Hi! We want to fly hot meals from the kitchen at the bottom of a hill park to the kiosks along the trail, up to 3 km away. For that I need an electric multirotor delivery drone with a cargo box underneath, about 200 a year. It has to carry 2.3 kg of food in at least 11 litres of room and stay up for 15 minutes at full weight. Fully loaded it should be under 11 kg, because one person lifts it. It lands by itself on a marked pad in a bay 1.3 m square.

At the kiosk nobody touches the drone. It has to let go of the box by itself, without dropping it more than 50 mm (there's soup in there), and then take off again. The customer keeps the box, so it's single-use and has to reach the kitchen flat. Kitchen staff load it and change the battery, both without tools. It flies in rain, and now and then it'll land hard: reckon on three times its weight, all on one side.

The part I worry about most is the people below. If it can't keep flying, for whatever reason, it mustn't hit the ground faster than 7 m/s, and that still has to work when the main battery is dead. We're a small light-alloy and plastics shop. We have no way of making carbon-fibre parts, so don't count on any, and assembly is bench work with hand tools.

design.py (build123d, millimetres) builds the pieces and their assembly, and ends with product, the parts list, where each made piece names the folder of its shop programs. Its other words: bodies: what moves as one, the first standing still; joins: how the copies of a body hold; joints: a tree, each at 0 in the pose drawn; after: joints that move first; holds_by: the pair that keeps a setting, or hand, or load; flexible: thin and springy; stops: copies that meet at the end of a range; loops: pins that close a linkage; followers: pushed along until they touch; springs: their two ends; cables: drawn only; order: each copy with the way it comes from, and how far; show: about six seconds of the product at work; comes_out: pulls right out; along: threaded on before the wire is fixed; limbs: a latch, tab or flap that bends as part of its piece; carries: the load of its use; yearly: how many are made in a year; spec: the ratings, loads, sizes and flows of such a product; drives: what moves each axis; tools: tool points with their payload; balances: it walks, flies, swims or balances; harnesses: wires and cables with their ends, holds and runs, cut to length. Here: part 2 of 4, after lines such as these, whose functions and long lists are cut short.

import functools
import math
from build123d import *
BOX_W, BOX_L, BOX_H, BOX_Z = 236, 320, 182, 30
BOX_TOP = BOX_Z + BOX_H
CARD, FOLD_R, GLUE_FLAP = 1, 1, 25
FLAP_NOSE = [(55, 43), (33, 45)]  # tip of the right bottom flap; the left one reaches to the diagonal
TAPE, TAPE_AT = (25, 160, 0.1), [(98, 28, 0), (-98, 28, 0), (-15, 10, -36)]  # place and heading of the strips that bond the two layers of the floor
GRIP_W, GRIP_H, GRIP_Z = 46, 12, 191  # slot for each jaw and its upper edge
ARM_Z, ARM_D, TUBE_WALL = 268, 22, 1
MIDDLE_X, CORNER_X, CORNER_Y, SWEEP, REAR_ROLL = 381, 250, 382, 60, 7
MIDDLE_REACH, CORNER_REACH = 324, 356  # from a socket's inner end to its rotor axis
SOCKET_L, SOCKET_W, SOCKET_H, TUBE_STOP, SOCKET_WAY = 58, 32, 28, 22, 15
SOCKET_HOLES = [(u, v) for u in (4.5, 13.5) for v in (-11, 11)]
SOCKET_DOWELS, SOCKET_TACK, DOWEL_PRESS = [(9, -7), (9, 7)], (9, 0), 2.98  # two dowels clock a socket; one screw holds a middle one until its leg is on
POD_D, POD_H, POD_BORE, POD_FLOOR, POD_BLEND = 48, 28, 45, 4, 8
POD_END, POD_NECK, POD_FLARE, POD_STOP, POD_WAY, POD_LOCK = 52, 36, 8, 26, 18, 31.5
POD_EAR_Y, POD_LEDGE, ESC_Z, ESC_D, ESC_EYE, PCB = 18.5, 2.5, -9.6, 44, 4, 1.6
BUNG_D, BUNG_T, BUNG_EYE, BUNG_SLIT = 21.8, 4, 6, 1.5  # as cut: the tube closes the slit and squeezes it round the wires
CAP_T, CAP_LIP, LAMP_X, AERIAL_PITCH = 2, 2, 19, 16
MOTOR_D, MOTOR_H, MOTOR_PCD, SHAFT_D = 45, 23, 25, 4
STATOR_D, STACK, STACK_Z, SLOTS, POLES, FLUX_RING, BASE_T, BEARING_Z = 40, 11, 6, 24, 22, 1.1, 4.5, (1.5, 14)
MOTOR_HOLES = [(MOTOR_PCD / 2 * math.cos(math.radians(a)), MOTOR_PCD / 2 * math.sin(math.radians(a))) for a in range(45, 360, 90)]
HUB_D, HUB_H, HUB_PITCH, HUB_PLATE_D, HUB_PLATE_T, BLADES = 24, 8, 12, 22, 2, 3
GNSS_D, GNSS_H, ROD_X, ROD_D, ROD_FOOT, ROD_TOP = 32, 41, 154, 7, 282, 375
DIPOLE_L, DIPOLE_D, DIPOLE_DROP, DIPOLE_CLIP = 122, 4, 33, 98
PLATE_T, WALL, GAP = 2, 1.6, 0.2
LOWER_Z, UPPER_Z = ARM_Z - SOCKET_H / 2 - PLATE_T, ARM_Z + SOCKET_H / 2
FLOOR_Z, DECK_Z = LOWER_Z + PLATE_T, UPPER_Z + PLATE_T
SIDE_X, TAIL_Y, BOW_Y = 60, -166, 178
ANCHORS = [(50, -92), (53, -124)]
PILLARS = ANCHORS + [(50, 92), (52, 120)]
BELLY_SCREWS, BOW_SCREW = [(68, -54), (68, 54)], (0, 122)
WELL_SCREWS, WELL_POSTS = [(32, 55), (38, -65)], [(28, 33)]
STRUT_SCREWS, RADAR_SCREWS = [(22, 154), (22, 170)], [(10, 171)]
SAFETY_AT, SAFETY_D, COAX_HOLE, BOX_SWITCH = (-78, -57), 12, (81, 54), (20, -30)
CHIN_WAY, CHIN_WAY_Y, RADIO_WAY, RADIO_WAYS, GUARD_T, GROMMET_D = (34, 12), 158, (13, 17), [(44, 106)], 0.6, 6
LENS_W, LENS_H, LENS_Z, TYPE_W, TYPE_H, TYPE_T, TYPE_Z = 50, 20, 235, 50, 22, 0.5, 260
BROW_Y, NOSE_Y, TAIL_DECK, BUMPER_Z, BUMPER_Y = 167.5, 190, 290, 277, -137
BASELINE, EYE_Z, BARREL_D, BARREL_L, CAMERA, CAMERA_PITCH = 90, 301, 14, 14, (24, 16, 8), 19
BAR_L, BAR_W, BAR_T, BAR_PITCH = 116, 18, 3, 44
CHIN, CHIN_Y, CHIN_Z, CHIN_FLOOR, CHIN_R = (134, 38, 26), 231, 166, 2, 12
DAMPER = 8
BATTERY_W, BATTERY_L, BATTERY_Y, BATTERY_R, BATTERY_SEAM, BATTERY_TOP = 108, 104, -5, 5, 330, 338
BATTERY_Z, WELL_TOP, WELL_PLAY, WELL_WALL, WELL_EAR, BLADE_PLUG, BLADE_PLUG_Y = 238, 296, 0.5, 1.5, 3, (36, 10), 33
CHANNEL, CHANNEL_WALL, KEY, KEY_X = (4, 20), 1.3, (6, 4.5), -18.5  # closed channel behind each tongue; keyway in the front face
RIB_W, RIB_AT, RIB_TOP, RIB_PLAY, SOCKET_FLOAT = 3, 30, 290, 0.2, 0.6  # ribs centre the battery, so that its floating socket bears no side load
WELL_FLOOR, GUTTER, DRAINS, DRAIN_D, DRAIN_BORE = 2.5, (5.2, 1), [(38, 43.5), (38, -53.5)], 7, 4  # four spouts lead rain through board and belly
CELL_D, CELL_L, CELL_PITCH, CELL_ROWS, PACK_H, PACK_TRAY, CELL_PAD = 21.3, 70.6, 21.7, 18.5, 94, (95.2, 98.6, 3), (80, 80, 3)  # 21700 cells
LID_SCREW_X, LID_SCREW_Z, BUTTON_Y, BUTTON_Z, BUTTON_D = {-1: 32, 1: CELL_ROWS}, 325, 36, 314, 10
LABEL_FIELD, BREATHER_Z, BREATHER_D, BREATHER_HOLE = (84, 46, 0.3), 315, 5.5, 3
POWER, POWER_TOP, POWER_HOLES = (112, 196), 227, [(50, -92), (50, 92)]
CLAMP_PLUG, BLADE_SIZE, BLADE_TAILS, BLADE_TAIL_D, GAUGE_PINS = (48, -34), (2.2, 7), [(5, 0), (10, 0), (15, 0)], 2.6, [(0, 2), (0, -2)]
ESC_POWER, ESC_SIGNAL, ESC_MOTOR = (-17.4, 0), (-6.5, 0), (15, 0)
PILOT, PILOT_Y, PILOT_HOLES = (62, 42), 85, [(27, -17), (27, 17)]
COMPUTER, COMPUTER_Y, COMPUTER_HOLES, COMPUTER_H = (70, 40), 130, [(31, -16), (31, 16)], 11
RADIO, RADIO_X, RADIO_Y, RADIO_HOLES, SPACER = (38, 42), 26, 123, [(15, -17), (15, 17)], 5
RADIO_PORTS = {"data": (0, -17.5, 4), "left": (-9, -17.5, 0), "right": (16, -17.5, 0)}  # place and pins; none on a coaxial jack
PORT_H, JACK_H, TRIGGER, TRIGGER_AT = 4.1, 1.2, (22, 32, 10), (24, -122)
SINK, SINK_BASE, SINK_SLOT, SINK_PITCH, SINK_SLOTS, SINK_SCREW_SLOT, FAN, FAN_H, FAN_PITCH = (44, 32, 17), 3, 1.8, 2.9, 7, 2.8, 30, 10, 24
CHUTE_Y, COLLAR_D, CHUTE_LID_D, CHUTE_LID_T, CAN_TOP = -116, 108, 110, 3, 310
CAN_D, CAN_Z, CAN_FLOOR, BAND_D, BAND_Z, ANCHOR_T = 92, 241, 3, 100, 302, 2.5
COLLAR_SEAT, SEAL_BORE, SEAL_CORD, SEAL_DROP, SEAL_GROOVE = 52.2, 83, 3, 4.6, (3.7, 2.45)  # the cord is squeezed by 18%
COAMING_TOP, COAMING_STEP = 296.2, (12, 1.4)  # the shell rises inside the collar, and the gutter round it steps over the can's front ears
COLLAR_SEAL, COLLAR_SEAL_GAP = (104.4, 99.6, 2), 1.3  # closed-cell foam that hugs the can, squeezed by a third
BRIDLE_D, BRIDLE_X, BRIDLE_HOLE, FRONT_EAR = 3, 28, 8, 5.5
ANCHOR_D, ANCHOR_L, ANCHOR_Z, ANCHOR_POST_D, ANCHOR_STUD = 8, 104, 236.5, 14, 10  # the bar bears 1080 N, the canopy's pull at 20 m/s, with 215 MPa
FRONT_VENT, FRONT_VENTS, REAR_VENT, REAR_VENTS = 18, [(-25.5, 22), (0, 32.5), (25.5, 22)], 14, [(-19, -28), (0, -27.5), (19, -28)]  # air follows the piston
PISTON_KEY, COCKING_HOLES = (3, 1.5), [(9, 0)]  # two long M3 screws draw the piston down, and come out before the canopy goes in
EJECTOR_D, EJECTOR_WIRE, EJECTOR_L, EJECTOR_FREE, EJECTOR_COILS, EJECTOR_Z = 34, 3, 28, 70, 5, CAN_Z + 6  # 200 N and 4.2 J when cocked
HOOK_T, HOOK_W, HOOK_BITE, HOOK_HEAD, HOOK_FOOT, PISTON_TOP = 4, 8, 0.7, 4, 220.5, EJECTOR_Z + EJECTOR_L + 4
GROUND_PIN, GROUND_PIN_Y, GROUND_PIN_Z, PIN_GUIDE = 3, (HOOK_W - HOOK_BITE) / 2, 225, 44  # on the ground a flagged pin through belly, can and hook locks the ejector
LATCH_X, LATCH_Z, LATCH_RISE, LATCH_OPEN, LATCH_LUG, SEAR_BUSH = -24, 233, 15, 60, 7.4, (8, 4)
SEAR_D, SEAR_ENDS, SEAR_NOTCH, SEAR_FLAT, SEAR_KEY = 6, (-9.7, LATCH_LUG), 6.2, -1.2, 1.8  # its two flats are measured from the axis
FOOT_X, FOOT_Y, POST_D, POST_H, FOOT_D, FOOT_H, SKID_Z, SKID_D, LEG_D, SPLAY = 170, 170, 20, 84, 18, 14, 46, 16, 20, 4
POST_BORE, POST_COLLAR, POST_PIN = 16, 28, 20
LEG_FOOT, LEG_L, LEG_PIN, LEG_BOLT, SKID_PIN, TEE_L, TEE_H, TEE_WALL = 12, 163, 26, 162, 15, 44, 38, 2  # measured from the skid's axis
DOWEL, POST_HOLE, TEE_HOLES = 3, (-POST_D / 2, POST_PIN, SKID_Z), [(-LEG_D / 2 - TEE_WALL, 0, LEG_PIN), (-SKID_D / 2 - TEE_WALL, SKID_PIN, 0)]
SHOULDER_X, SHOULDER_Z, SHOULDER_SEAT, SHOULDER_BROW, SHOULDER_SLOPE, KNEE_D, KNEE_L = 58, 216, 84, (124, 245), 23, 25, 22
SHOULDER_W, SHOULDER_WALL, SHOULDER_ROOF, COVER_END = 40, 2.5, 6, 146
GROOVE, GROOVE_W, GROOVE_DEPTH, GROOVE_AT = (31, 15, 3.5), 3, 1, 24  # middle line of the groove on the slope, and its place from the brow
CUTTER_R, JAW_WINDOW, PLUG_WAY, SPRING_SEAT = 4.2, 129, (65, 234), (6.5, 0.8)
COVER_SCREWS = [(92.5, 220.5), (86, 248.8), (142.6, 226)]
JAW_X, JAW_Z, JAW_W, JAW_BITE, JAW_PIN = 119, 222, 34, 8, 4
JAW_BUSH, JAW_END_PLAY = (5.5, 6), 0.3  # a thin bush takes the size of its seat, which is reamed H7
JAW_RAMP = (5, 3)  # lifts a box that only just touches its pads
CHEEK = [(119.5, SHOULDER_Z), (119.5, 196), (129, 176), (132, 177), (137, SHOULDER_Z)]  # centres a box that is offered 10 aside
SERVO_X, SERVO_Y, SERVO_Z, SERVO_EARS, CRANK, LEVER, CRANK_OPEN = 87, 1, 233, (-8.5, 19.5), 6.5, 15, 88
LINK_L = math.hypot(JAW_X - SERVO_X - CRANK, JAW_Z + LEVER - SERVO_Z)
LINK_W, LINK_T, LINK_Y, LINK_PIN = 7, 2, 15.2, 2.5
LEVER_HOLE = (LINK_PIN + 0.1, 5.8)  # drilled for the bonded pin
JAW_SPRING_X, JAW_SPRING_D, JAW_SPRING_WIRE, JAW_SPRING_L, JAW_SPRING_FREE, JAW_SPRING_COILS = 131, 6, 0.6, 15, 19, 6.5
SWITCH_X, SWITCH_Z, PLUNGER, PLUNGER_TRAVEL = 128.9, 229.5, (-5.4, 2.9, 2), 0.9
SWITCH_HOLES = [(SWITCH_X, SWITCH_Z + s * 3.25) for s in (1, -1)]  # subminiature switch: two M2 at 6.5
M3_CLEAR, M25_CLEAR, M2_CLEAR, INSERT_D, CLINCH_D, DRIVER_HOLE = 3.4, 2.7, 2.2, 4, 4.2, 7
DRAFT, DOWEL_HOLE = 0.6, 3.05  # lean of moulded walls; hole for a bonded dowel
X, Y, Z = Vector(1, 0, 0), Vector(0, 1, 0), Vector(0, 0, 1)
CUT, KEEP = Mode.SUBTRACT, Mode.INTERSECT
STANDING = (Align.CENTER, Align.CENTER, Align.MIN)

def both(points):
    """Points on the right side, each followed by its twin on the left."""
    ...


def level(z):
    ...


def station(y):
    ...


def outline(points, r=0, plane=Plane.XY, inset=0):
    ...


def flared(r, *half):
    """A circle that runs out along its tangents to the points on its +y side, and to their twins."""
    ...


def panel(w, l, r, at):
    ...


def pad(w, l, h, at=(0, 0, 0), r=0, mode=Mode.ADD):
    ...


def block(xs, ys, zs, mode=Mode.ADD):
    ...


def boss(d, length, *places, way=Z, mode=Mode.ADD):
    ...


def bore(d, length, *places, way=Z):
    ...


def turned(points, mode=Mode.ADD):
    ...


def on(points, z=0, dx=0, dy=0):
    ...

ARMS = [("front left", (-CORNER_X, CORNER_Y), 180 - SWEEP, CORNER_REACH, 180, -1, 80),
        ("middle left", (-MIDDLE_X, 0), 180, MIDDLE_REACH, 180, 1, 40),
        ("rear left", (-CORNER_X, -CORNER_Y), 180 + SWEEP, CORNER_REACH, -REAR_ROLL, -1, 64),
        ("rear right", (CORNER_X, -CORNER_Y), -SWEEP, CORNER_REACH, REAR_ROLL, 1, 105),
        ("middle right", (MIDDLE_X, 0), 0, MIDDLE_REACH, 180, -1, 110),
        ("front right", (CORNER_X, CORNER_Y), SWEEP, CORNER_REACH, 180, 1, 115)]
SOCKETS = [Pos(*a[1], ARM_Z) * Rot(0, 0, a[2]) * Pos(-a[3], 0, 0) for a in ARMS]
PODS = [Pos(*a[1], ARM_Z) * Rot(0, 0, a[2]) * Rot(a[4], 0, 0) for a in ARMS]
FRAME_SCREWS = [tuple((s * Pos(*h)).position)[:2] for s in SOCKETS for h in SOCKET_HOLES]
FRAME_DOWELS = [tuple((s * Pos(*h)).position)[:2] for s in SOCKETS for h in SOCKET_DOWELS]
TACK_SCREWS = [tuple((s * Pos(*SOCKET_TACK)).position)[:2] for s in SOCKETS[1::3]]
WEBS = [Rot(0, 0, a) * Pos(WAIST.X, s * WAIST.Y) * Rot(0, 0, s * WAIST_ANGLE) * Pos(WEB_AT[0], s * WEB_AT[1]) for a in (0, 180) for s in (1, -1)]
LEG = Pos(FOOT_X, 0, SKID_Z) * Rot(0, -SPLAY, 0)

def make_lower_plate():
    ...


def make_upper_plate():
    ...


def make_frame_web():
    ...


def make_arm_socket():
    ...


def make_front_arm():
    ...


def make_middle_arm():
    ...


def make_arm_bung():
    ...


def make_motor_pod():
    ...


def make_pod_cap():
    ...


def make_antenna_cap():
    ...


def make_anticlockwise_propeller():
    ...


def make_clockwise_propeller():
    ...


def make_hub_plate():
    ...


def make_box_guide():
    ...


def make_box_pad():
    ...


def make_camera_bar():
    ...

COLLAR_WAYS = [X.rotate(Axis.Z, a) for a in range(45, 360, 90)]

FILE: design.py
def make_parachute_can():
    r, band = CAN_D / 2, BAND_D / 2
    with BuildPart() as can:
        turned([(0, CAN_Z), (r - 1, CAN_Z), (r, CAN_Z + 1), (r, BAND_Z - 10), (band, BAND_Z - 6), (band, BAND_Z + 4), (r, BAND_Z + 7), (r, CAN_TOP), (0, CAN_TOP)])
        for x, y, z in on(both(ANCHORS), DECK_Z, dy=-CHUTE_Y):
            angle = math.degrees(math.atan2(y, x))
            extrude(Pos(x, y, z) * Rot(0, 0, angle + 90) * flared(4.5, (11, 12)), FRONT_EAR if y > 0 else ANCHOR_T, dir=Z)
            if y > 0:
                buttress = outline([(r - 1, z), (band - 0.2, z), (band - 0.2, BAND_Z), (r - 1, BAND_Z)], plane=Plane.XZ)
                revolve(Rot(0, 0, angle - 16) * buttress, Axis.Z, 32)
                bore(6.2, FRONT_EAR, (x, y, z + ANCHOR_T))
        floor, spring = CAN_Z + CAN_FLOOR, EJECTOR_D / 2 + GAP
        turned([(0, EJECTOR_Z), (spring, EJECTOR_Z), (spring, floor), (r - WALL, floor), (r - WALL, CAN_TOP - 2), (r - 0.9, CAN_TOP), (0, CAN_TOP)], CUT)
        bore(M3_CLEAR, ANCHOR_T, *on(both(ANCHORS), DECK_Z, dy=-CHUTE_Y))
        block((-PISTON_KEY[0] / 2, PISTON_KEY[0] / 2), (1 - r, WALL + PISTON_KEY[1] - r), (floor, BAND_Z - 3))
        bore(FRONT_VENT, CAN_FLOOR, *on(FRONT_VENTS, CAN_Z))
        bore(REAR_VENT, CAN_FLOOR, *on(REAR_VENTS, CAN_Z))
        bore(INSERT_D, 5.6, *on(both(COCKING_HOLES), EJECTOR_Z), way=-Z)
        bore(M3_CLEAR, EJECTOR_Z - CAN_Z, *on(both(COCKING_HOLES), CAN_Z))
        block((-LATCH_LUG, LATCH_LUG), (-7, HOOK_W + 3), (HOOK_FOOT, CAN_Z))  # bears the latch shaft and backs the hook
        boss(GROUND_PIN + 4, PIN_GUIDE, (0, GROUND_PIN_Y, GROUND_PIN_Z), way=X)
        block((PIN_GUIDE - 6, PIN_GUIDE - 1), (GROUND_PIN_Y - 1, GROUND_PIN_Y + 1), (GROUND_PIN_Z, CAN_Z))
        slot = HOOK_T + 0.8, HOOK_W + HOOK_BITE + 0.6
        pad(*slot, EJECTOR_Z - HOOK_FOOT, (0, GROUND_PIN_Y, HOOK_FOOT), mode=CUT)
        loft([panel(slot[0] + flare, slot[1] + flare, 0, (0, GROUND_PIN_Y, z)) for flare, z in ((0, EJECTOR_Z - 4), (4, EJECTOR_Z))], mode=CUT)
        bore(SEAR_BUSH[0], 2 * LATCH_LUG, (-LATCH_LUG, 0, LATCH_Z), way=X)
        bore(GROUND_PIN + 0.4, PIN_GUIDE + LATCH_LUG, (-LATCH_LUG, GROUND_PIN_Y, GROUND_PIN_Z), way=X)
        with Locations(Plane((PIN_GUIDE, GROUND_PIN_Y, GROUND_PIN_Z), z_dir=-X).location):
            Cone(2.6, 1.6, 2, align=STANDING, mode=CUT)
        for ear in SERVO_EARS:
            out, y = math.copysign(1, -ear), CRANK - ear
            block((LATCH_X + 2, LATCH_X + 7.5), (y - 2.2 * out, y + 3.5 * out), (LATCH_Z - 5, floor))
            bore(1.8, 7, (LATCH_X + 2, y, LATCH_Z), way=X)
        for way in COLLAR_WAYS:
            bore(1.8, 7, way * COLLAR_SEAT + Z * BAND_Z, way=-way)  # blind, so that nothing passes the lid's seal by
        block((-16, 16), (-38, -36), (LENS_Z - 7, CAN_Z))  # carries the tail lamp
    return can.part


def make_parachute_piston():
    r, hat, foot = CAN_D / 2 - WALL - 0.4, EJECTOR_D / 2 + 0.8, CAN_Z + CAN_FLOOR + 1
    seat_z = EJECTOR_Z + EJECTOR_L
    with BuildPart() as piston:
        turned([(0, seat_z), (hat, seat_z), (hat, foot), (r - 0.6, foot), (r, foot + 0.6), (r, foot + 24), (r - 1.2, foot + 24), (r - 1.2, foot + 2), (hat + WALL, foot + 2), (hat + WALL, PISTON_TOP), (0, PISTON_TOP)])
        block((-HOOK_T / 2 - 0.15, HOOK_T / 2 + 0.15), (-HOOK_BITE - 0.15, HOOK_W + 0.15), (seat_z, PISTON_TOP), CUT)
        pad(PISTON_KEY[0] + 0.8, 2 * PISTON_KEY[1], PISTON_TOP - foot, (0, -r, foot), mode=CUT)
        bore(M3_CLEAR, PISTON_TOP - seat_z, *on(both(COCKING_HOLES), seat_z))
        bore(BRIDLE_HOLE, 2, *both([(BRIDLE_X, ANCHORS[0][1] - CHUTE_Y, foot)]))  # slides along the bridle, which keeps it captive
    return piston.part


def make_ejector_hook():
    """Its head spans the spring, and its ground tooth bears on the latch shaft in the spring's axis."""
    tooth, throat, head, top = LATCH_Z - SEAR_D / 2, SEAR_D / 2 + 0.5, EJECTOR_D / 2, PISTON_TOP + HOOK_HEAD
    with BuildPart() as hook:
        with BuildSketch() as flat:
            Polygon((-HOOK_BITE, HOOK_FOOT), (HOOK_W, HOOK_FOOT), (HOOK_W, PISTON_TOP), (head, PISTON_TOP), (head, top), (-head, top), (-head, PISTON_TOP), (-HOOK_BITE, PISTON_TOP),
                    (-HOOK_BITE, tooth + 8), (throat, tooth + 8), (throat, tooth), (-HOOK_BITE, tooth), align=None)
            rows = flat.vertices().group_by(Axis.Y)
            fillet([*rows[0], *rows[-1], *[v for v in flat.vertices() if abs(v.X - throat) < 0.01]], 1.5)
        extrude(amount=HOOK_T)
        bore(GROUND_PIN + 0.4, HOOK_T, (GROUND_PIN_Y, GROUND_PIN_Z, 0))
    return hook.part


def make_latch_shaft():
    """A half-moon sear: the hook's pull goes through its axis, and its notch frees the hook after 50 degrees."""
    start, end = SEAR_ENDS
    with BuildPart() as shaft:
        boss(SEAR_D, end - start, (start, 0, 0), way=X)
        with BuildSketch(Plane.XZ):
            for at, width in (((0, SEAR_FLAT), SEAR_NOTCH), ((start, SEAR_KEY), 2 * LINK_T + 1)):
                with Locations(at):
                    RectangleRounded(width, SEAR_D, 0.5, align=(Align.CENTER, Align.MIN))
        extrude(amount=SEAR_D, both=True, mode=CUT)
    return shaft.part


def make_latch_crank():
    """The horn's pin circles through the sear's axis, which gears the servo down 2:1: it gives 0.08 N m greased, 0.26 with a dry, fretted tooth."""
    with BuildSketch() as eye:
        Circle(SEAR_D / 2 + 0.05)
        with Locations((SEAR_KEY + 0.05, 0)):
            Rectangle(SEAR_D, SEAR_D, align=(Align.MIN, Align.CENTER), mode=CUT)
    with BuildPart() as crank:
        with BuildSketch():
            add(flared(5.5, (3.3, 2 * CRANK + 1.5)), rotation=-90 - LATCH_RISE)
            add(eye.sketch, rotation=-LATCH_OPEN, mode=CUT)
            with PolarLocations(2 * CRANK, 1, -LATCH_RISE):
                SlotCenterToCenter(8.6, LINK_PIN + GAP, mode=CUT)
        extrude(amount=LINK_T)
    return crank.part


def make_anchor_bar():
    with BuildPart() as bar:
        boss(ANCHOR_D, ANCHOR_L, (-ANCHOR_L / 2, 0, 0), way=X)
    return bar.part


ANCHOR_SEAT = ANCHOR_POST_D / 2 + ANCHOR_L / 2 + 0.3 - ANCHORS[0][0]


def make_anchor_post():
    """The bridle's pull presses it against the lower plate, under a steel standoff that shares the load with the upper one."""
    r, z = ANCHOR_D / 2 + 0.05, ANCHOR_Z - POWER_TOP
    with BuildPart() as post:
        boss(ANCHOR_POST_D, LOWER_Z - POWER_TOP, (0, 0, 0))
        with Locations(Plane((-ANCHOR_POST_D / 2, 0, z), z_dir=X).location):
            Cylinder(r, ANCHOR_SEAT, align=STANDING, mode=CUT)
            with Locations((0, 0, ANCHOR_SEAT)):
                Cone(r, 0, 0.6 * r, align=STANDING, mode=CUT)
        bore(3, LOWER_Z - POWER_TOP, (0, 0, 0))
    return post.part


def make_parachute_collar():
    r, inner, ledge, (step, rise) = COLLAR_D / 2, BAND_D / 2 + GAP, COAMING_TOP + COLLAR_SEAL_GAP, COAMING_STEP
    with BuildPart() as collar:
        for s in (1, -1):
            block((s * inner, s * (SIDE_X + 2)), (BUMPER_Y + 6 - CHUTE_Y, 3), (TAIL_DECK, TAIL_DECK + 2))
            block((s * (SIDE_X + 0.3), s * (SIDE_X + 2)), (BUMPER_Y + 6 - CHUTE_Y, 3), (BUMPER_Z - 5, TAIL_DECK))
        boss(COLLAR_D, CAN_TOP - TAIL_DECK, (0, 0, TAIL_DECK))
        turned([(0, TAIL_DECK), (r - WALL + 0.4, TAIL_DECK), (r - WALL, TAIL_DECK + 1), (r - WALL, ledge), (inner, ledge), (inner, BAND_Z + 3.5), (r - WALL, BAND_Z + 6), (r - WALL, CAN_TOP), (0, CAN_TOP)], CUT)
        block((-r, r), (step - 0.3, r), (TAIL_DECK, TAIL_DECK + rise + 0.3), CUT)  # clears the step of the gutter
        for way in COLLAR_WAYS:
            bore(2.5, r + 1, (0, 0, BAND_Z), way=way)
            bore(5, 3, way * COLLAR_SEAT + Z * BAND_Z, way=way)
    return collar.part


def make_collar_seal():
    return make_ring(*COLLAR_SEAL)


def make_parachute_lid():
    r, plug, groove = CHUTE_LID_D / 2, CAN_D / 2 - WALL - 0.3, CAN_D / 2 - WALL - SEAL_GROOVE[1]
    upper, lower = SEAL_GROOVE[0] / 2 - SEAL_DROP, -SEAL_GROOVE[0] / 2 - SEAL_DROP
    with BuildPart() as lid:
        turned([(0, CHUTE_LID_T), (r, CHUTE_LID_T), (r, 0), (plug, 0), (plug, upper), (groove, upper), (groove, lower), (plug, lower), (plug, lower - 1), (plug - 0.6, lower - 1.6), (groove - 1.4, lower - 1.6), (groove - 1.4, 1.2), (0, 1.2)])
        fillet(lid.edges().group_by(Axis.Z)[-1].filter_by(GeomType.CIRCLE), 1.5)
    return lid.part


def coil(d, wire, length):
    with BuildPart() as spring:
        boss(d, length, (0, 0, 0))
        bore(d - 2 * wire, length, (0, 0, 0))
    return spring.part


def make_ejector_spring():
    return coil(EJECTOR_D, EJECTOR_WIRE, EJECTOR_L)


# Legs and cargo clamps

INNER = SHOULDER_W / 2 - SHOULDER_WALL
JAW_HUB = INNER - JAW_END_PLAY
KNEE, KNEE_END = (LEG * Pos(0, 0, LEG_BOLT)).position, LEG * Pos(0, 0, LEG_FOOT + LEG_L - KNEE_L)
SLOPE = Pos(SHOULDER_BROW[0], 0, SHOULDER_BROW[1]) * Rot(0, SHOULDER_SLOPE, 0) * Pos(GROOVE_AT, 0, 0)
*ROOT_HOLES, ROOT_TACK = [p[:2] for p in on(SOCKET_HOLES + [SOCKET_TACK], dx=MIDDLE_X - MIDDLE_REACH)]


def shoulder_side():
    (x, z), inner, outer, low = SHOULDER_BROW, KNEE.X - KNEE_D / 2 - 0.5, KNEE.X + KNEE_D / 2 + 0.5, KNEE_END.position.Z - 1.5
    with BuildSketch(Plane.XZ) as side:
        Polygon((SHOULDER_X, SHOULDER_Z), (inner, SHOULDER_Z), (inner, low), (outer, low), (outer, z - (outer - x) * math.tan(math.radians(SHOULDER_SLOPE))), (x, z),
                (SHOULDER_SEAT, LOWER_Z), (SHOULDER_X, LOWER_Z), align=None)
        fillet([v for v in side.vertices() if abs(v.X - x) < 0.01], 70)
    return side.sketch


def shoulder_plan():
    return Pos(KNEE.X, 0) * Rot(0, 0, 90) * flared(KNEE_D / 2 + 0.3, (SHOULDER_W / 2, KNEE.X - COVER_END - 2), (SHOULDER_W / 2, KNEE.X - SHOULDER_X))


def clamp_room(ribs):
    """The pocket for servo and jaw; behind the servo's ears two ribs rise from its floor."""
    floor, roof, seat, rib = SHOULDER_Z + 2, LOWER_Z - SHOULDER_ROOF, JAW_Z + JAW_SPRING_L - SPRING_SEAT[1], SERVO_Z + 3
    (near, far), (x, z) = (SERVO_X + ear for ear in SERVO_EARS), COVER_SCREWS[0]
    bed = [(x - 3, floor), (x - 3, z + 3.5), (x + 3, z + 3.5), (x + 3, floor)]
    bed = [(near - 3, floor), (near - 3, rib), (near + 2.2, rib), (near + 2.2, floor), *bed, (far - 2.2, floor), (far - 2.2, rib), (far + 3, rib)] if ribs else [*bed, (far + 3, floor)]
    points = [(SHOULDER_X - 8, floor), *bed, (far + 3, floor - 10), (JAW_WINDOW, floor - 10), (JAW_WINDOW, floor), (JAW_SPRING_X + 8.5, floor), (JAW_SPRING_X + 8.5, seat),
              (JAW_SPRING_X - 4, seat), (JAW_SPRING_X - 4, roof - 5), (far, roof - 0.5), (x, roof), (SHOULDER_X - 8, roof)]
    corners = [Vector(p) for p in points]
    hollow = [b for a, b, c in zip(corners[-1:] + corners, corners, corners[1:] + corners[:1]) if (b - a).cross(c - b).Z > 0 and (b - a).get_angle(c - b) > 30]
    with BuildSketch(Plane.XZ) as room:
        Polygon(*points, align=None)
        fillet([v for v in room.vertices() if Vector(v) in hollow], CUTTER_R)
    return room.sketch


@functools.cache
def shoulder_body():
    with BuildPart() as body:
        extrude(Pos(0, 0, SHOULDER_Z) * shoulder_plan(), LOWER_Z - SHOULDER_Z, dir=Z)
        boss(KNEE_D, KNEE_L, (KNEE.X, 0, SHOULDER_Z), way=-Z)
        extrude(shoulder_side(), SHOULDER_W, both=True, mode=KEEP)
        split(bisect_by=Plane(KNEE_END))
    return body.part


def make_shoulder():
    leg = LEG_D / 2 + 0.05
    with BuildPart() as shoulder:
        add(shoulder_body())
        with Locations(KNEE_END):
            Cylinder(leg, KNEE_L, align=STANDING, mode=CUT)
            Cone(leg + 0.5, leg - 0.5, 1, align=STANDING, mode=CUT)
        for s in (1, -1):
            bore(3.2, LEG_D, KNEE, way=s * Y)
            bore(8, 2, KNEE + Y * s * (LEG_D / 2 + 2), way=s * Y)
        block((0, COVER_END + 0.3), (INNER, SHOULDER_W), (BOX_TOP, ARM_Z), CUT)  # the cover's place
        extrude(clamp_room(True), INNER, both=True, mode=CUT)
        extrude(Pos(0, SERVO_Y, 0) * clamp_room(False), INNER, dir=Y, mode=CUT)
        ears, covers = [(SERVO_X + ear, SERVO_Y, SERVO_Z) for ear in SERVO_EARS], [(x, INNER, z) for x, z in COVER_SCREWS]
        for d, depth, places in ((2, 5, ears), (1.6, 7, ears), (2.5, 7, covers), (2.05, 9, covers), (2, SHOULDER_WALL, [(x, -INNER, z) for x, z in SWITCH_HOLES])):
            bore(d, depth, *places, way=-Y)
        bore(SPRING_SEAT[0], 30, (JAW_SPRING_X, 0, JAW_Z + JAW_SPRING_L), way=-Z)
        bore(JAW_PIN + 0.05, SHOULDER_W, (JAW_X, 0, JAW_Z), way=-Y)
        with Locations(Plane((JAW_X, -SHOULDER_W / 2, JAW_Z), z_dir=Y).location):
            Cone(JAW_PIN / 2 + 0.4, JAW_PIN / 2 - 0.1, 0.5, align=STANDING, mode=CUT)
        bore(M3_CLEAR, SHOULDER_ROOF, *on(ROOT_HOLES, LOWER_Z), way=-Z)
        bore(DRIVER_HOLE, SHOULDER_ROOF, (*ROOT_TACK, LOWER_Z), way=-Z)
        with BuildSketch(level(SHOULDER_Z)):
            for x, y in ROOT_HOLES[2:]:
                SlotCenterPoint((SHOULDER_X, y), (x, y), 2 * CUTTER_R)
        extrude(amount=7, mode=CUT)  # ways for the driver
        with BuildSketch(station(-INNER)):
            with Locations(PLUG_WAY):
                SlotOverall(15, 2 * CUTTER_R, rotation=90)
        extrude(amount=SHOULDER_WALL, mode=CUT)
        with BuildSketch(Plane(SLOPE)):
            for grow, mode in ((GROOVE_W, Mode.ADD), (-GROOVE_W, CUT)):
                RectangleRounded(GROOVE[0] + grow, GROOVE[1] + grow, GROOVE[2] + grow / 2, mode=mode)
        extrude(amount=GROOVE_DEPTH, both=True, mode=CUT)
    return shoulder.part


def make_shoulder_cover():
    with BuildPart() as cover:
        add(shoulder_body())
        block((0, COVER_END), (INNER, SHOULDER_W), (BOX_TOP, ARM_Z), KEEP)
        extrude(outline(CHEEK, 0, station(INNER)), SHOULDER_WALL, dir=Y)
        fillet(cover.edges().filter_by(Axis.Y).filter_by_position(Axis.Z, 0, BOX_TOP), 1.2)
        block((SERVO_X + CRANK - 1, SERVO_X + CRANK + 3), (10, INNER), (SERVO_Z - 8, SERVO_Z - LINK_W / 2))  # stops the horn just past centre
        bore(M25_CLEAR + 0.1, SHOULDER_WALL, *[(x, INNER, z) for x, z in COVER_SCREWS], way=Y)
        bore(JAW_PIN + 0.1, SHOULDER_WALL, (JAW_X, INNER, JAW_Z), way=Y)
    return cover.part


def make_jaw():
    hub, tip, ledge = JAW_HUB, BOX_W / 2 - JAW_BITE - JAW_X, GRIP_Z - JAW_Z
    with BuildPart() as jaw:
        blade = [(-0.5, -9), (-0.5, ledge), (tip + JAW_RAMP[0], ledge), (tip, ledge - JAW_RAMP[1]), (tip, ledge - JAW_RAMP[1] - 1.2), (0, ledge - 5), (5, ledge - 5), (7, ledge), (7, -11), (4.5, -9)]
        extrude(outline(blade, 0.5, Plane.XZ), JAW_W / 2, both=True)
        block((-0.5, 4), (-hub, hub), (-10, 0))
        boss(9, 2 * hub, (0, -hub, 0), way=Y)
        with BuildSketch(station(LINK_Y - GAP)):
            SlotCenterPoint((0, LEVER / 2), (0, LEVER), 7)
        extrude(amount=7)
        block((-1, 4.5), (-hub, 5 - hub), (0, 12))  # presses the switch
        block((0, JAW_SPRING_X - JAW_X + 4), (-4, 4), (-3.8, 0))  # spring seat
        boss(4, 1.5, (JAW_SPRING_X - JAW_X, 0, 0))
        bore(4.5, 2 * hub, (0, -hub, 0), way=Y)
        for s in (1, -1):
            bore(*JAW_BUSH, (0, s * hub, 0), way=-s * Y)
        bore(*LEVER_HOLE, (0, LINK_Y - GAP, LEVER), way=-Y)
    return jaw.part


def make_clamp_link():
    with BuildPart() as link:
        with BuildSketch():
            SlotCenterPoint((LINK_L / 2, 0), (0, 0), LINK_W - 0.6)
        extrude(amount=LINK_T)
        bore(LINK_PIN + 0.05, LINK_T, (0, 0, 0), (LINK_L, 0, 0))
    return link.part


def make_jaw_spring():
    return coil(JAW_SPRING_D, JAW_SPRING_WIRE, JAW_SPRING_L)


def make_leg():
    with BuildPart() as leg:
        boss(LEG_D, LEG_L, (0, 0, LEG_FOOT))
        bore(LEG_D - 2 * TUBE_WALL, LEG_L, (0, 0, LEG_FOOT))
        bore(DOWEL_HOLE, LEG_D, (-LEG_D / 2, 0, LEG_PIN), way=X)
        bore(3.2, LEG_D, (0, -LEG_D / 2, LEG_BOLT), way=Y)
    return leg.part


SKID_L = 2 * FOOT_Y - POST_D
SKID_HOLES = [(FOOT_Y - POST_PIN, X), (POST_PIN - FOOT_Y, X), (SKID_PIN, X.rotate(Axis.Y, -SPLAY))]


def make_skid():
    with BuildPart() as skid:
        boss(SKID_D, SKID_L, (0, -SKID_L / 2, 0), way=Y)
        bore(SKID_D - 2 * TUBE_WALL, SKID_L, (0, -SKID_L / 2, 0), way=Y)
        for y, way in SKID_HOLES:
            bore(DOWEL_HOLE, 2 * SKID_D, Y * y - way * SKID_D, way=way)
    return skid.part


def tee_bores():
    """The rooms for the leg and for each half of the skid, with their draft and lead-in."""
    leg, skid = LEG_D / 2 + 0.05, SKID_D / 2 + 0.05
    with BuildPart() as upright:
        turned([(0, LEG_FOOT - 2), (leg - 2, LEG_FOOT - 2), (leg - 1.2, LEG_FOOT), (leg, LEG_FOOT), (leg + 0.25, TEE_H - 0.5), (leg + 0.75, TEE_H), (0, TEE_H)])
    with BuildPart() as lying:
        revolve(outline([(0, 0), (skid, 0), (skid + 0.2, TEE_L / 2 - 0.5), (skid + 0.7, TEE_L / 2), (0, TEE_L / 2)]), Axis.Y)
    return [upright.part, lying.part, lying.part.mirror(Plane.XZ)]


def tee_moulding():
    r = LEG_D / 2 + TEE_WALL
    with BuildPart() as tee:
        boss(SKID_D + 2 * TEE_WALL, TEE_L, (0, -TEE_L / 2, 0), way=Y)
        turned([(0, 0), (r - 3, 0), (r, LEG_FOOT), (r, TEE_H), (0, TEE_H)])
        add(tee_bores(), mode=CUT)
    return tee.part


def make_skid_tee():
    with BuildPart() as tee:
        add(tee_moulding())
        bore(DOWEL_HOLE, 2 * LEG_D, *TEE_HOLES, way=X)
    return tee.part


def post_bores():
    """The hollow of the post and the seat of the skid, with their draft and lead-in."""
    r, skid = POST_BORE / 2, SKID_D / 2 + 0.05
    with BuildPart() as upright:
        turned([(0, FOOT_H), (r, FOOT_H), (r - 0.7, POST_H - 2.5), (0, POST_H - 2.5)])
    with BuildPart() as lying:
        seat = [(0, POST_D / 2), (skid, POST_D / 2), (skid + 0.16, POST_COLLAR - 0.4), (skid + 0.5, POST_COLLAR), (0, POST_COLLAR)]
        revolve(outline(seat, 0, level(SKID_Z)), Axis((0, 0, SKID_Z), Y))
    return [upright.part, lying.part]


def post_moulding():
    with BuildPart() as post:
        boss(POST_D, POST_H - FOOT_H, (0, 0, FOOT_H))
        fillet(post.edges().group_by(Axis.Z)[-1], 1.5)
        boss(POST_D - 0.6, POST_COLLAR, (0, 0, SKID_Z), way=Y)
        add(post_bores(), mode=CUT)
    return post.part


def make_foot_post():
    with BuildPart() as post:
        add(post_moulding())
        bore(DOWEL_HOLE, POST_D, POST_HOLE, way=X)
    return post.part


def make_foot():
    r, plug = FOOT_D / 2, POST_BORE / 2 - 0.12
    with BuildPart() as foot:
        turned([(0, 1.5), (3, 1.5), (3.5, 0), (r - 2, 0), (r - 0.3, 2), (r, FOOT_H), (plug, FOOT_H), (plug, FOOT_H + 9), (plug - 1, FOOT_H + 10), (4.4, FOOT_H + 10), (4, 5), (0, 5)])
    return foot.part


# Cargo box

FOLD = CARD + FOLD_R  # outer radius of a crease
FLAP_L, END_FLAP_W, END_FLAP = BOX_L - 2 * FOLD - 2, BOX_W - 2 * FOLD - 6, 70
FLOOR_FLAP, LAYER = BOX_L - END_FLAP - 2, CARD + TAPE[2]  # the rear bottom flap meets the front one, so that the inner floor is whole


def bottom_flap(s):
    """An outer flap of the floor, from its crease inward; the left one (s = -1) is turned to the right side."""
    x, y = BOX_W / 2 - FOLD, FLAP_L / 2
    return [(x, -y), *([(x - 1, -y), *FLAP_NOSE] if s > 0 else [(4 - x, -y)]), (x - 1, y), (x, y)]


def crease(corner, along, first, second, length):
    """A quarter round of card inside the sharp corner; first and second point along the two panels."""
    plane = Plane(Vector(corner) + (first + second) * FOLD, -first, first.cross(second))
    with BuildSketch(plane) as bend:
        Circle(FOLD)
        Circle(FOLD_R, mode=CUT)
        Rectangle(FOLD, FOLD, align=Align.MIN, mode=KEEP)
    extrude(bend.sketch, length / 2, dir=along, both=True)


def make_cargo_box():
    x, y, h, t = BOX_W / 2, BOX_L / 2, BOX_H, CARD
    upright = h - 2 * (FOLD + t + 1)
    with BuildPart() as box:
        for s in (1, -1):
            block((s * (x - t), s * x), (FOLD - y, y - FOLD), (FOLD, h - FOLD))
            block((FOLD - x, x - FOLD - t * (s < 0)), (s * (y - t), s * y), (FOLD + LAYER, h - FOLD - LAYER))
            block((s * 0.25, s * (x - FOLD)), (-FLAP_L / 2, FLAP_L / 2), (h - t, h))
            extrude(outline([(s * u, s * v) for u, v in bottom_flap(s)]), t, dir=Z)
            for z, up in ((0, 1), (h, -1)):
                crease((s * x, 0, z), Y, -s * X, up * Z, FLAP_L)
                crease((0, s * y, z + up * LAYER), X, -s * Y, up * Z, END_FLAP_W)
                flap = FLOOR_FLAP if s < 0 < up else END_FLAP
                block((-END_FLAP_W / 2, END_FLAP_W / 2), (s * (y - flap), s * (y - FOLD)), (z + up * LAYER, z + up * (LAYER + t)))
            crease((-x, s * y, h / 2), Z, X, -s * Y, upright)
            crease((x - t * (s < 0), s * y, h / 2), Z, -X, -s * Y, upright)
        block((x - 2 * t, x - t - 0.02), (FOLD - y, GLUE_FLAP - y), ((h - upright) / 2, (h + upright) / 2))
        with BuildSketch(Plane.YZ):
            with Locations((0, GRIP_Z - BOX_Z - GRIP_H / 2)):
                RectangleRounded(GRIP_W, GRIP_H, 2)
        extrude(amount=BOX_W, both=True, mode=CUT)
        edge, half = GRIP_Z - BOX_Z, GRIP_W / 2 - 2
        for s in (1, -1):  # the card of each slot stays on at its upper edge, folded up inside and glued
            block((s * (x - 2 * t), s * (x - t - 0.02)), (-half, half), (edge, edge + GRIP_H - t))
            block((s * (x - 2 * t), s * (x - t)), (-half, half), (edge, edge + t))
    return box.part


# Bought parts

HEADS = {"ISO7380": {2.5: (4.7, 1.4), 3: (5.7, 1.65)}, "ISO4762": {2: (3.8, 2), 2.5: (4.5, 2.5), 3: (5.5, 3)}, "TAPPING": {2.2: (4.2, 1.8)}}


def make_screw(kind, d, length):
    across, high = HEADS[kind][d]
    r, shank = across / 2, d / 2
    with BuildPart() as screw:
        tip = [(0.1 * d, -length), (shank, 0.8 * d - length)] if kind == "TAPPING" else [(0.38 * d, -length), (shank, 0.12 * d - length)]
        with BuildSketch(Plane.XZ):
            with BuildLine():
                rim, crown = {"ISO7380": (0.15 * high, 0.45 * r), "ISO4762": (0.9 * high, 0.9 * r), "TAPPING": (0.55 * high, 0.65 * r)}[kind]
                Polyline((crown, high), (0, high), (0, -length), *tip, (shank, 0), (r, 0), (r, rim))
                RadiusArc((crown, high), (r, rim), 1.5 * (r - crown))
            make_face()
        revolve(axis=Axis.Z)
        with BuildSketch(level(high)):
            if kind == "TAPPING":
                Rectangle(d, d / 5)
                Rectangle(d / 5, d)
            else:
                RegularPolygon((0.34 if kind == "ISO7380" else 0.46) * d, 6)
        extrude(amount=-0.55 * high, mode=CUT)
    return screw.part


def make_ring(outer, inner, length, z=0):
    with BuildPart() as ring:
        boss(outer, length, (0, 0, z))
        bore(inner, length, (0, 0, z))
    return ring.part

def make_dowel(d, length):
    with BuildPart() as dowel:
        boss(d, length, (0, 0, 0))
        chamfer(dowel.edges().filter_by(GeomType.CIRCLE), d / 10)
    return dowel.part


def make_jaw_pin():
    r = JAW_PIN / 2
    with BuildPart() as pin:
        turned([(0, 3), (3.2, 3), (3.5, 2.7), (3.5, 0), (r, 0), (r, 0.3 - SHOULDER_W), (r - 0.2, -SHOULDER_W), (1.5, -SHOULDER_W), (1.5, -SHOULDER_W - 5.6), (1.1, -SHOULDER_W - 6), (0, -SHOULDER_W - 6)])
        with BuildSketch(level(3)):
            RegularPolygon(1, 6, major_radius=False)
        extrude(amount=-1.8, mode=CUT)
    return pin.part


def make_box_tape():
    with BuildPart() as tape:
        pad(*TAPE)
    return tape.part


def make_press_nut():
    with BuildPart() as nut:
        turned([(1.5, -0.9), (CLINCH_D / 2, -0.9), (CLINCH_D / 2, 0), (3.15, 0), (3.15, 1.5), (1.5, 1.5)])
    return nut.part


def make_lock_nut():
    with BuildPart() as nut:
        with BuildSketch():
            RegularPolygon(2.75, 6, major_radius=False)
        extrude(amount=2.4)
        with Locations((0, 0, 2.4)):
            Cone(2.6, 2.2, 1.6, align=STANDING)
        Hole(1.5)
    return nut.part


def make_standoff(length, stud=0):
    with BuildPart() as standoff:
        with BuildSketch():
            RegularPolygon(2.75, 6, major_radius=False)
        extrude(amount=length)
        bore(3, 9, (0, 0, 0))
        boss(3, stud, (0, 0, length)) if stud else bore(3, 9, (0, 0, length - 9))
    return standoff.part


def make_motor_base():
    with BuildPart() as base:
        turned([(4.5, 0), (STATOR_D / 2, 0), (MOTOR_D / 2 - 0.5, BASE_T - 1), (MOTOR_D / 2 - 0.5, BASE_T), (7, BASE_T), (7, BEARING_Z[1] + 4), (4.5, BEARING_Z[1] + 4),
                (4.5, BEARING_Z[1]), (3.8, BEARING_Z[1]), (3.8, BEARING_Z[0] + 4), (4.5, BEARING_Z[0] + 4)])
        bore(3, BASE_T, *on(MOTOR_HOLES))
    return base.part


def make_motor_stator():
    with BuildPart() as stator:
        with BuildSketch(level(STACK_Z)):
            Circle(STATOR_D / 2)
            Circle(7, mode=CUT)
            with PolarLocations(STATOR_D / 2 - 4, SLOTS):
                Rectangle(9, 0.9, mode=CUT)
        extrude(amount=STACK)
    return stator.part


def make_motor_magnets():
    with BuildPart() as magnets:
        with BuildSketch(level(STACK_Z)):
            Circle(MOTOR_D / 2 - FLUX_RING)
            Circle(STATOR_D / 2 + 0.25, mode=CUT)
            with PolarLocations(STATOR_D / 2, POLES):
                Rectangle(2.8, 1, mode=CUT)
        extrude(amount=STACK)
    return magnets.part


def make_motor_bell():
    r, shaft, roof = MOTOR_D / 2, SHAFT_D / 2, BEARING_Z[1] + 4
    with BuildPart() as bell:
        turned([(0, 0), (shaft, 0), (shaft, 0.85), (1.6, 0.85), (1.6, BEARING_Z[0]), (shaft, BEARING_Z[0]), (shaft, roof), (2.7, roof), (2.7, roof + 0.4), (10, roof + 0.4), (12, roof + 2), (r - FLUX_RING, roof + 1), (r - FLUX_RING, BASE_T + 0.5),
                (r, BASE_T + 0.5), (r, MOTOR_H - 3.5), (r - 2.5, MOTOR_H - 1.5), (11, MOTOR_H - 1), (11, MOTOR_H), (shaft, MOTOR_H), (shaft, MOTOR_H + 6), (shaft - 0.5, MOTOR_H + 6.5), (0, MOTOR_H + 6.5)])
        with BuildSketch(level(roof)):
            with PolarLocations(15.5, 6, 30):
                RectangleRounded(6, 10, 2)
        extrude(amount=5, mode=CUT)  # cooling windows
        bore(3, 6, *both([(HUB_PITCH / 2, 0, roof)]))
    return bell.part


def make_shaft_clip():
    with BuildPart() as clip:
        boss(7, 0.6, (0, 0, 0))
        Hole(1.6)
        block((0, 4), (-1.35, 1.35), (0, 1), CUT)
    return clip.part


def make_lamp_lens():
    with BuildPart() as lens:
        boss(5.6, 3, (0, 0, 0))
        fillet(lens.edges().group_by(Axis.Z)[-1], 2.2)
        boss(3.1, 4.5, (0, 0, -4.5))
    return lens.part


def make_satellite_antenna():
    r = GNSS_D / 2
    with BuildPart() as antenna:
        turned([(0, 0), (r - 2, 0), (r - 2, 3), (r, 4), (r, 20), (r - 0.8, 20.5), (r - 0.8, 22), (r, 23), (r - 0.3, GNSS_H - 1.5), (r - 1.8, GNSS_H), (0, GNSS_H)])
        bore(2.5, 5, *both([(AERIAL_PITCH / 2, 0, 0)]))
    return antenna.part


def make_link_antenna():
    drop = DIPOLE_DROP - POD_H / 2 - CAP_T
    with BuildPart() as antenna:
        turned([(0, 0), (11, 0), (11, -5), (7, -7), (7, -drop - 4), (6, -drop - 5), (0, -drop - 5)])
        boss(DIPOLE_D, DIPOLE_L, (0, 0, -drop), way=-X)
        bore(2.5, 4.6, *both([(AERIAL_PITCH / 2, 0, -4.6)]))
    return antenna.part


def make_rod_antenna():
    with BuildPart() as antenna:
        boss(ROD_D, 20, (0, 0, 0))
        with Locations((0, 0, 20)):
            Cone(ROD_D / 2, 2.6, ROD_TOP - ROD_FOOT - 20, align=STANDING)
        fillet(antenna.edges().group_by(Axis.Z)[-1], 2)
    return antenna.part


def make_servo():
    with BuildPart() as case:
        pad(23, 12, 25, (5.5, 0, -18), 1)
        pad(32, 12, 2, (5.5, 0, 0), 1.5)
        bore(2.3, 2, *[(x, 0, 0) for x in SERVO_EARS])
        bore(5.2, 3, (0, 0, 4))
    return case.part


def make_servo_horn():
    with BuildPart() as horn:
        boss(5, 4, (0, 0, 4))
        with BuildSketch(level(8)):
            SlotCenterPoint((CRANK / 2, 0), (0, 0), LINK_W)
        extrude(amount=6)
        bore(LINK_PIN + 0.05, 6, (CRANK, 0, 8))
    return horn.part


def make_jaw_switch():
    with BuildPart() as switch:
        block((-5, 1.5), (0, 5.8), (-6.4, 6.4))
        bore(1.7, 3.4, PLUNGER, way=X)
        bore(M2_CLEAR, 5.8, *[(0, 0, z - SWITCH_Z) for _, z in SWITCH_HOLES], way=Y)
    return switch.part


def make_box_switch():
    with BuildPart() as switch:
        pad(8, 8, 5, (0, 0, -5), 1)
        boss(4, POWER_TOP - PCB - BOX_TOP, (0, 0, 0), way=-Z)
    return switch.part


def make_safety_switch():
    with BuildPart() as switch:
        turned([(0, -14), (5, -14), (5, -10), (SAFETY_D / 2, -10), (SAFETY_D / 2, 0), (7, 0), (7, 1), (6, 1.6), (4.4, 1.6), (4.4, 3), (0, 3)])
    return switch.part


def make_switch_nut():
    with BuildPart() as nut:
        with BuildSketch():
            RegularPolygon(7, 6, major_radius=False, rotation=30)
        extrude(amount=2)
        Hole(SAFETY_D / 2)
    return nut.part


def make_camera(barrel=BARREL_L):
    with BuildPart() as camera:
        pad(*CAMERA, (0, 0, -CAMERA[2]), 6)
        boss(BARREL_D, barrel, (0, 0, 0))
        with Locations((0, 0, barrel - 1)):
            Cone(4, 5.5, 1, align=STANDING, mode=CUT)
        bore(2, 5, *both([(CAMERA_PITCH / 2, 0, -5)]))
    return camera.part


def make_radar():
    with BuildPart() as radar:
        pad(60, 12, 25, (0, 1, -25), 2)
        bore(2.5, 6, *both([(RADAR_SCREWS[0][0], 0, -6)]))
    return radar.part


def make_damper():
    r = DAMPER / 2
    with BuildPart() as damper:
        turned([(0, 3.6), (1.5, 3.6), (1.5, 0), (r, 0), (r - 0.6, r), (r, DAMPER), (1.5, DAMPER), (1.5, 4.4), (0, 4.4)])
    return damper.part


def make_module(size, holes, shield, ports):
    """A bought board on its four spacers, with its shielding can, JST GH sockets and U.FL jacks."""
    with BuildPart() as module:
        boss(5, SPACER, *on(both(holes)))
        pad(*size, PCB, (0, 0, SPACER), 2)
        pad(*shield, (0, 0, SPACER + PCB), 1)
        bore(2.5, SPACER, *on(both(holes)))
        for x, y, pins in ports.values():
            with Locations(Pos(x, y, SPACER + PCB) * Rot(0, 0, 90 * bool(x))):
                if pins:
                    Box(1.25 * pins + 3.25, 5.4, PORT_H, align=STANDING)
                    block((-0.625 * pins - 0.7, 0.625 * pins + 0.7), (-2.15, 2.15), (1, PORT_H), CUT)
                else:
                    Cylinder(1, JACK_H, align=STANDING)
        if size == COMPUTER:
            bore(2.5, 4, *both([(FAN_PITCH / 2, s * FAN_PITCH / 2, COMPUTER_H - 4) for s in (1, -1)]))
    return module.part


def make_fan():
    with BuildPart() as fan:
        pad(FAN, FAN, FAN_H, r=3)
        bore(27.6, FAN_H, (0, 0, 0))
        boss(16, FAN_H - 0.5, (0, 0, 0))
        with PolarLocations(10.8, 7):
            with Locations((0, 0, FAN_H / 2)):
                Box(6.6, 7, 0.7, rotation=(40, 0, 0))
        with GridLocations(FAN_PITCH, FAN_PITCH, 2, 2):
            Hole(1.6)
    return fan.part


def make_cell_pack():
    """Twenty cells stand in two holders, over four that lie beside the management board and the socket."""
    foot, plug = PACK_H - CELL_L - 0.8, BLADE_PLUG_Y - BATTERY_Y
    cells = [(row * CELL_ROWS, (k - 1.25 - row % 2 / 2) * CELL_PITCH) for row in range(-2, 3) for k in range(4)]
    mouth = 2 * (BLADE_TAILS[-1][0] + SOCKET_FLOAT) + BLADE_SIZE[0], BLADE_SIZE[1] + 2 * SOCKET_FLOAT
    with BuildPart() as pack:
        pad(*PACK_TRAY, r=3)
        pad(KEY[0] + 4, 2 * KEY[1] + 4, PACK_TRAY[2], (KEY_X, BATTERY_L / 2 - WELL_PLAY, 0), mode=CUT)
        boss(CELL_D, CELL_L, *[((k - 1.5) * CELL_PITCH, 1 - PACK_TRAY[1] / 2, CELL_D / 2 + 0.5) for k in range(4)], way=Y)
        block((-46, 46), (CELL_L + 2 - PACK_TRAY[1] / 2, 44.6), (0, foot))
        boss(CELL_D, CELL_L, *on(cells, foot))
        for z in (foot - 0.5, PACK_H - 3):
            boss(CELL_D + 0.5, 3, *on(cells, z))
        pad(*mouth, 9, (0, plug, 0), mode=CUT)
        loft([panel(mouth[0] + flare, mouth[1] + flare, 0, (0, plug, z)) for flare, z in ((2, 0), (0, 1.5))], mode=CUT)
        half = (BLADE_TAILS[1][0] - BLADE_TAILS[0][0] - BLADE_SIZE[0]) / 2
        contact = outline([(0, 3), (half, 5.5), (half, 9), (-half, 9), (-half, 5.5)], 0, station(plug))
        for x, _ in both(BLADE_TAILS[:2]):  # the sprung contacts between the blades follow them within the mouth
            extrude(Pos(x + math.copysign(half + BLADE_SIZE[0] / 2, x), 0, 0) * contact, BLADE_SIZE[1] / 2 - 1, both=True)
    return pack.part


def make_blade_plug():
    with BuildPart() as plug:
        pad(*BLADE_PLUG, BATTERY_Z + 1 - POWER_TOP, r=1)
        with Locations(*both(BLADE_TAILS)):
            Box(*BLADE_SIZE, BATTERY_Z + 10 - POWER_TOP, align=STANDING)
        chamfer(plug.edges().group_by(Axis.Z)[-1], 0.6)
        boss(1, BATTERY_Z + 8 - POWER_TOP, *on(GAUGE_PINS))
    return plug.part


def make_battery_button():
    with BuildPart() as button:
        turned([(0, -5.4), (2, -5.4), (2, -3), (BUTTON_D / 2 - 1.2, -3), (BUTTON_D / 2 - 0.3, -WALL - 0.4), (BUTTON_D / 2 - 0.3, -WALL), (BUTTON_D / 2 - 1, -WALL), (BUTTON_D / 2 - 1, 0),
                (BUTTON_D / 2, 0), (BUTTON_D / 2, 1), (BUTTON_D / 2 - 1.5, 2), (0, 2)])
    return button.part


def make_battery_breather():
    r, stem = BREATHER_D / 2, BREATHER_HOLE / 2 - 0.05
    with BuildPart() as breather:
        turned([(0, 0), (0.8, 0), (0.8, -3), (stem - 0.3, -3), (stem, -2.5), (stem, 0), (r, 0), (r, 0.5), (r - 0.5, 1), (0, 1)])
    return breather.part


def make_canopy():
    r, hat, foot, top = CAN_D / 2 - 6, EJECTOR_D / 2 + 2.6, CAN_Z + CAN_FLOOR + 3, PISTON_TOP + HOOK_HEAD
    with BuildPart() as canopy:
        turned([(0, top), (hat, top), (hat, foot), (r + 2.6, foot), (r + 2.6, CAN_TOP - 11), (r, CAN_TOP - 9), (r, CAN_TOP + 1.2), (0, CAN_TOP + 1.2)])
    return canopy.part


def make_lid_seal():
    with BuildPart() as seal:
        Torus((SEAL_BORE + SEAL_CORD) / 2, SEAL_CORD / 2)
    return seal.part


def make_grommet():
    r = GROMMET_D / 2
    with BuildPart() as grommet:
        turned([(r - 1, -1.5), (r + 1.5, -1.5), (r + 1.5, 0), (r, 0), (r, PLATE_T), (r + 1.5, PLATE_T), (r + 1.5, PLATE_T + 1.5), (r - 1, PLATE_T + 1.5)])
        rims = grommet.edges().filter_by(GeomType.CIRCLE).group_by(Axis.Z)
        fillet(rims[0] + rims[-1], 0.6)
    return grommet.part


def make_edge_guard(w, l):
    with BuildPart() as guard:
        pad(w, l, PLATE_T, r=3)
        for z in (-GUARD_T, PLATE_T):
            pad(w + 3, l + 3, GUARD_T, (0, 0, z), 4.5)
        pad(w - 2 * GUARD_T, l - 2 * GUARD_T, PLATE_T + 2 * GUARD_T, (0, 0, -GUARD_T), 3 - GUARD_T, CUT)
    return guard.part


def make_tail_lamp():
    with BuildPart() as lamp:
        pad(30, 10, 5, r=1.5)
    return lamp.part


def make_parachute_controller():
    w, l, h = TRIGGER
    with BuildPart() as unit:
        pad(w, l, h, r=1.5)
        block((-4, 4), (-l / 2, 4.6 - l / 2), (1.65, 6.35), CUT)  # JST PH 3 socket
    return unit.part


# Circuit boards

def make_motor_controller():
    with BuildPart() as board:
        boss(ESC_D, PCB, (0, 0, 0))
        bore(M25_CLEAR, PCB, (0, POD_EAR_Y, 0), (0, -POD_EAR_Y, 0))
        bore(ESC_EYE, PCB, (0, 0, 0))  # antenna lead
        bore(2.15, PCB, *[(ESC_POWER[0], y, 0) for y in (-3, 3)])
        bore(1.6, PCB, *[(ESC_MOTOR[0], y, 0) for y in (-4.8, 0, 4.8)])
    return board.part


def make_power_board():
    with BuildPart() as board:
        pad(*POWER, PCB, r=6)
        bore(3.2, PCB, *on(both(POWER_HOLES + WELL_POSTS)))
        bore(DRAIN_D + 1, PCB, *on(both(DRAINS)))
        bore(BLADE_TAIL_D, PCB, *on(both(BLADE_TAILS), dy=BLADE_PLUG_Y))
    return board.part


def make_flight_controller():
    with BuildPart() as board:
        pad(*PILOT, PCB, r=3)
        bore(3.2, PCB, *on(both(PILOT_HOLES)))
    return board.part


# Where every copy lies

def seat(point, way=Z):
    return Plane(point, z_dir=way).location


def seats(points, z, way=Z, dx=0, dy=0):
    return [seat(p, way) for p in on(points, z, dx, dy)]


def each(frames, *places):
    return [frame * place for frame in frames for place in places]


def world(frame, *point):
    return [round(v, 3) for v in (frame * Pos(*point)).position]


def heading(frame, way):
    return [round(v, 6) for v in (frame * Pos(way)).position - frame.position]


HOME, SIDES, SIDE_NAMES = Location(), [Location(), Rot(0, 0, 180)], ["right", "left"]
PLAIN_PODS, GNSS_PODS, DIPOLE_POD, ROD_POD = [0, 3, 5], [1, 4], 2, 4
AERIAL_PODS = [1, 2, 4]
MOTORS = each(PODS, Pos(0, 0, POD_H / 2))
BELLS = [m * Rot(0, 0, (a[6] - a[2]) * (-1 if a[4] == 180 else 1)) for m, a in zip(MOTORS, ARMS)]
HUBS = [b * Pos(0, 0, MOTOR_H + HUB_H / 2) * Rot(180 * (a[4] == 180), 0, 0) for b, a in zip(BELLS, ARMS)]
CAPS, CAP_FACES = each(PODS, Pos(0, 0, -POD_H / 2)), each(PODS, Pos(0, 0, -POD_H / 2 - CAP_T))
TUBES = each(SOCKETS, Pos(TUBE_STOP, 0, 0))
BUNGS = [p for s, pod in zip(SOCKETS, PODS) for p in (s * seat((TUBE_STOP + 1, 0, 0), X), pod * seat((BUNG_T + 1 - POD_END, 0, 0), -X))]
CHUTE, PACK = Pos(0, CHUTE_Y, 0), Pos(0, BATTERY_Y, 0)
CLAMP_SERVO = Plane((SERVO_X, SERVO_Y, SERVO_Z), X, Y).location
LATCH_SERVO = Plane((LATCH_X, CHUTE_Y + CRANK, LATCH_Z), -Y, X).location
LATCH_HORN = LATCH_SERVO * Rot(0, 0, 180 + 2 * LATCH_RISE)
CRANK_PIN, LEVER_PIN = Vector(SERVO_X + CRANK, LINK_Y, SERVO_Z), Vector(JAW_X, LINK_Y, JAW_Z + LEVER)
PLUNGERS = each(SIDES, Pos(SWITCH_X, -INNER, SWITCH_Z) * seat(PLUNGER, X))
POSTS = each(SIDES, Pos(FOOT_X, -FOOT_Y, 0), Pos(FOOT_X, FOOT_Y, 0) * Rot(0, 0, 180))
BARS = [Plane((0, NOSE_Y - BARREL_L, EYE_Z), X, Y).location, Plane((0, CHIN_Y, CHIN_Z + CHIN_FLOOR + DAMPER + BAR_T), X, -Z).location]
EYES = each(BARS, Pos(BASELINE / 2, 0, 0), Pos(-BASELINE / 2, 0, 0))
CHIN_MOUNTS, PILOT_MOUNTS = both([(BAR_PITCH / 2, CHIN_Y)]), [p[:2] for p in on(both(PILOT_HOLES), dy=PILOT_Y)]
SINK_Z = DECK_Z + COMPUTER_H

if __name__ == "__main__":
    button, cap_screw, tapping = (functools.cache(functools.partial(make_screw, kind)) for kind in HEADS)
    socket, pod, bung, controller, plain_cap, aerial_cap, lens = make_arm_socket(), make_motor_pod(), make_arm_bung(), make_motor_controller(), make_pod_cap(), make_antenna_cap(), make_lamp_lens()
    front_arm, middle_arm, anticlockwise, clockwise, hub_plate = make_front_arm(), make_middle_arm(), make_anticlockwise_propeller(), make_clockwise_propeller(), make_hub_plate()
    base, stator, magnets, bell, bearing, clip, gnss = make_motor_base(), make_motor_stator(), make_motor_magnets(), make_motor_bell(), make_ring(9, SHAFT_D, 4), make_shaft_clip(), make_satellite_antenna()
    shoulder, cover, jaw, link, jaw_spring, bush, switch = make_shoulder(), make_shoulder_cover(), make_jaw(), make_clamp_link(), make_jaw_spring(), make_ring(JAW_BUSH[0], JAW_PIN + 0.05, JAW_BUSH[1]), make_jaw_switch()
    servo, horn, leg, skid, tee, post, foot = make_servo(), make_servo_horn(), make_leg(), make_skid(), make_skid_tee(), make_foot_post(), make_foot()
    guide, foam, bar, camera, damper, insert, press_nut, lock_nut = make_box_guide(), make_box_pad(), make_camera_bar(), make_camera(), make_damper(), make_ring(INSERT_D, 3, 5, -5), make_press_nut(), make_lock_nut()
    pillar, hanger, dowel, radio = make_standoff(SOCKET_H), make_standoff(LOWER_Z - POWER_TOP, 8), functools.cache(make_dowel), make_module(RADIO, RADIO_HOLES, (24, 28, 4.4), RADIO_PORTS)
    web, anchor_post, anchor_standoff, sear_bush, tape, jaw_pin = make_frame_web(), make_anchor_post(), make_standoff(SOCKET_H, ANCHOR_STUD), make_ring(SEAR_BUSH[0], SEAR_D + 0.1, SEAR_BUSH[1]), make_box_tape(), make_jaw_pin()
    assembly = Compound(children=[
        Pos(0, 0, LOWER_Z) * make_lower_plate(),  # Lower plate
        Pos(0, 0, UPPER_Z) * make_upper_plate(),  # Upper plate
        *[p * socket for p in SOCKETS],  # Arm socket
        *[p * dowel(DOWEL, 6) for p in seats(FRAME_DOWELS, LOWER_Z + 0.1)],  # Socket dowel
        *[p * web for p in each(WEBS, Pos(0, PLATE_T / 2, ARM_Z) * Rot(90, 0, 0))],  # Frame web
        *[p * button(3, 8) for p in seats([h for h in FRAME_SCREWS if abs(h[1]) > SOCKET_W] + TACK_SCREWS, LOWER_Z, -Z)],  # Lower frame screw
        *[p * button(3, 8) for p in seats(FRAME_SCREWS + both(PILLARS[2:]), DECK_Z)],  # Upper frame screw
        *[p * pillar for p in seats(both(PILLARS[1:]), FLOOR_Z)],  # Frame standoff
        *[p * button(3, 8) for p in seats(both(PILLARS[1::2]), LOWER_Z, -Z)],  # Standoff screw
        *[p * hanger for p in seats(both(POWER_HOLES[1:]), POWER_TOP)],  # Board standoff
        Pos(0, ANCHORS[0][1], ANCHOR_Z) * make_anchor_bar(),  # Anchor bar
        *[Pos(*at, POWER_TOP) * side * anchor_post for at, side in zip(both(ANCHORS[:1]), SIDES)],  # Anchor post
        *[p * anchor_standoff for p in seats(both(ANCHORS[:1]), UPPER_Z, -Z)],  # Anchor standoff
        *[p * press_nut for p in seats(both(BELLY_SCREWS) + [BOW_SCREW], FLOOR_Z)],  # Belly nut
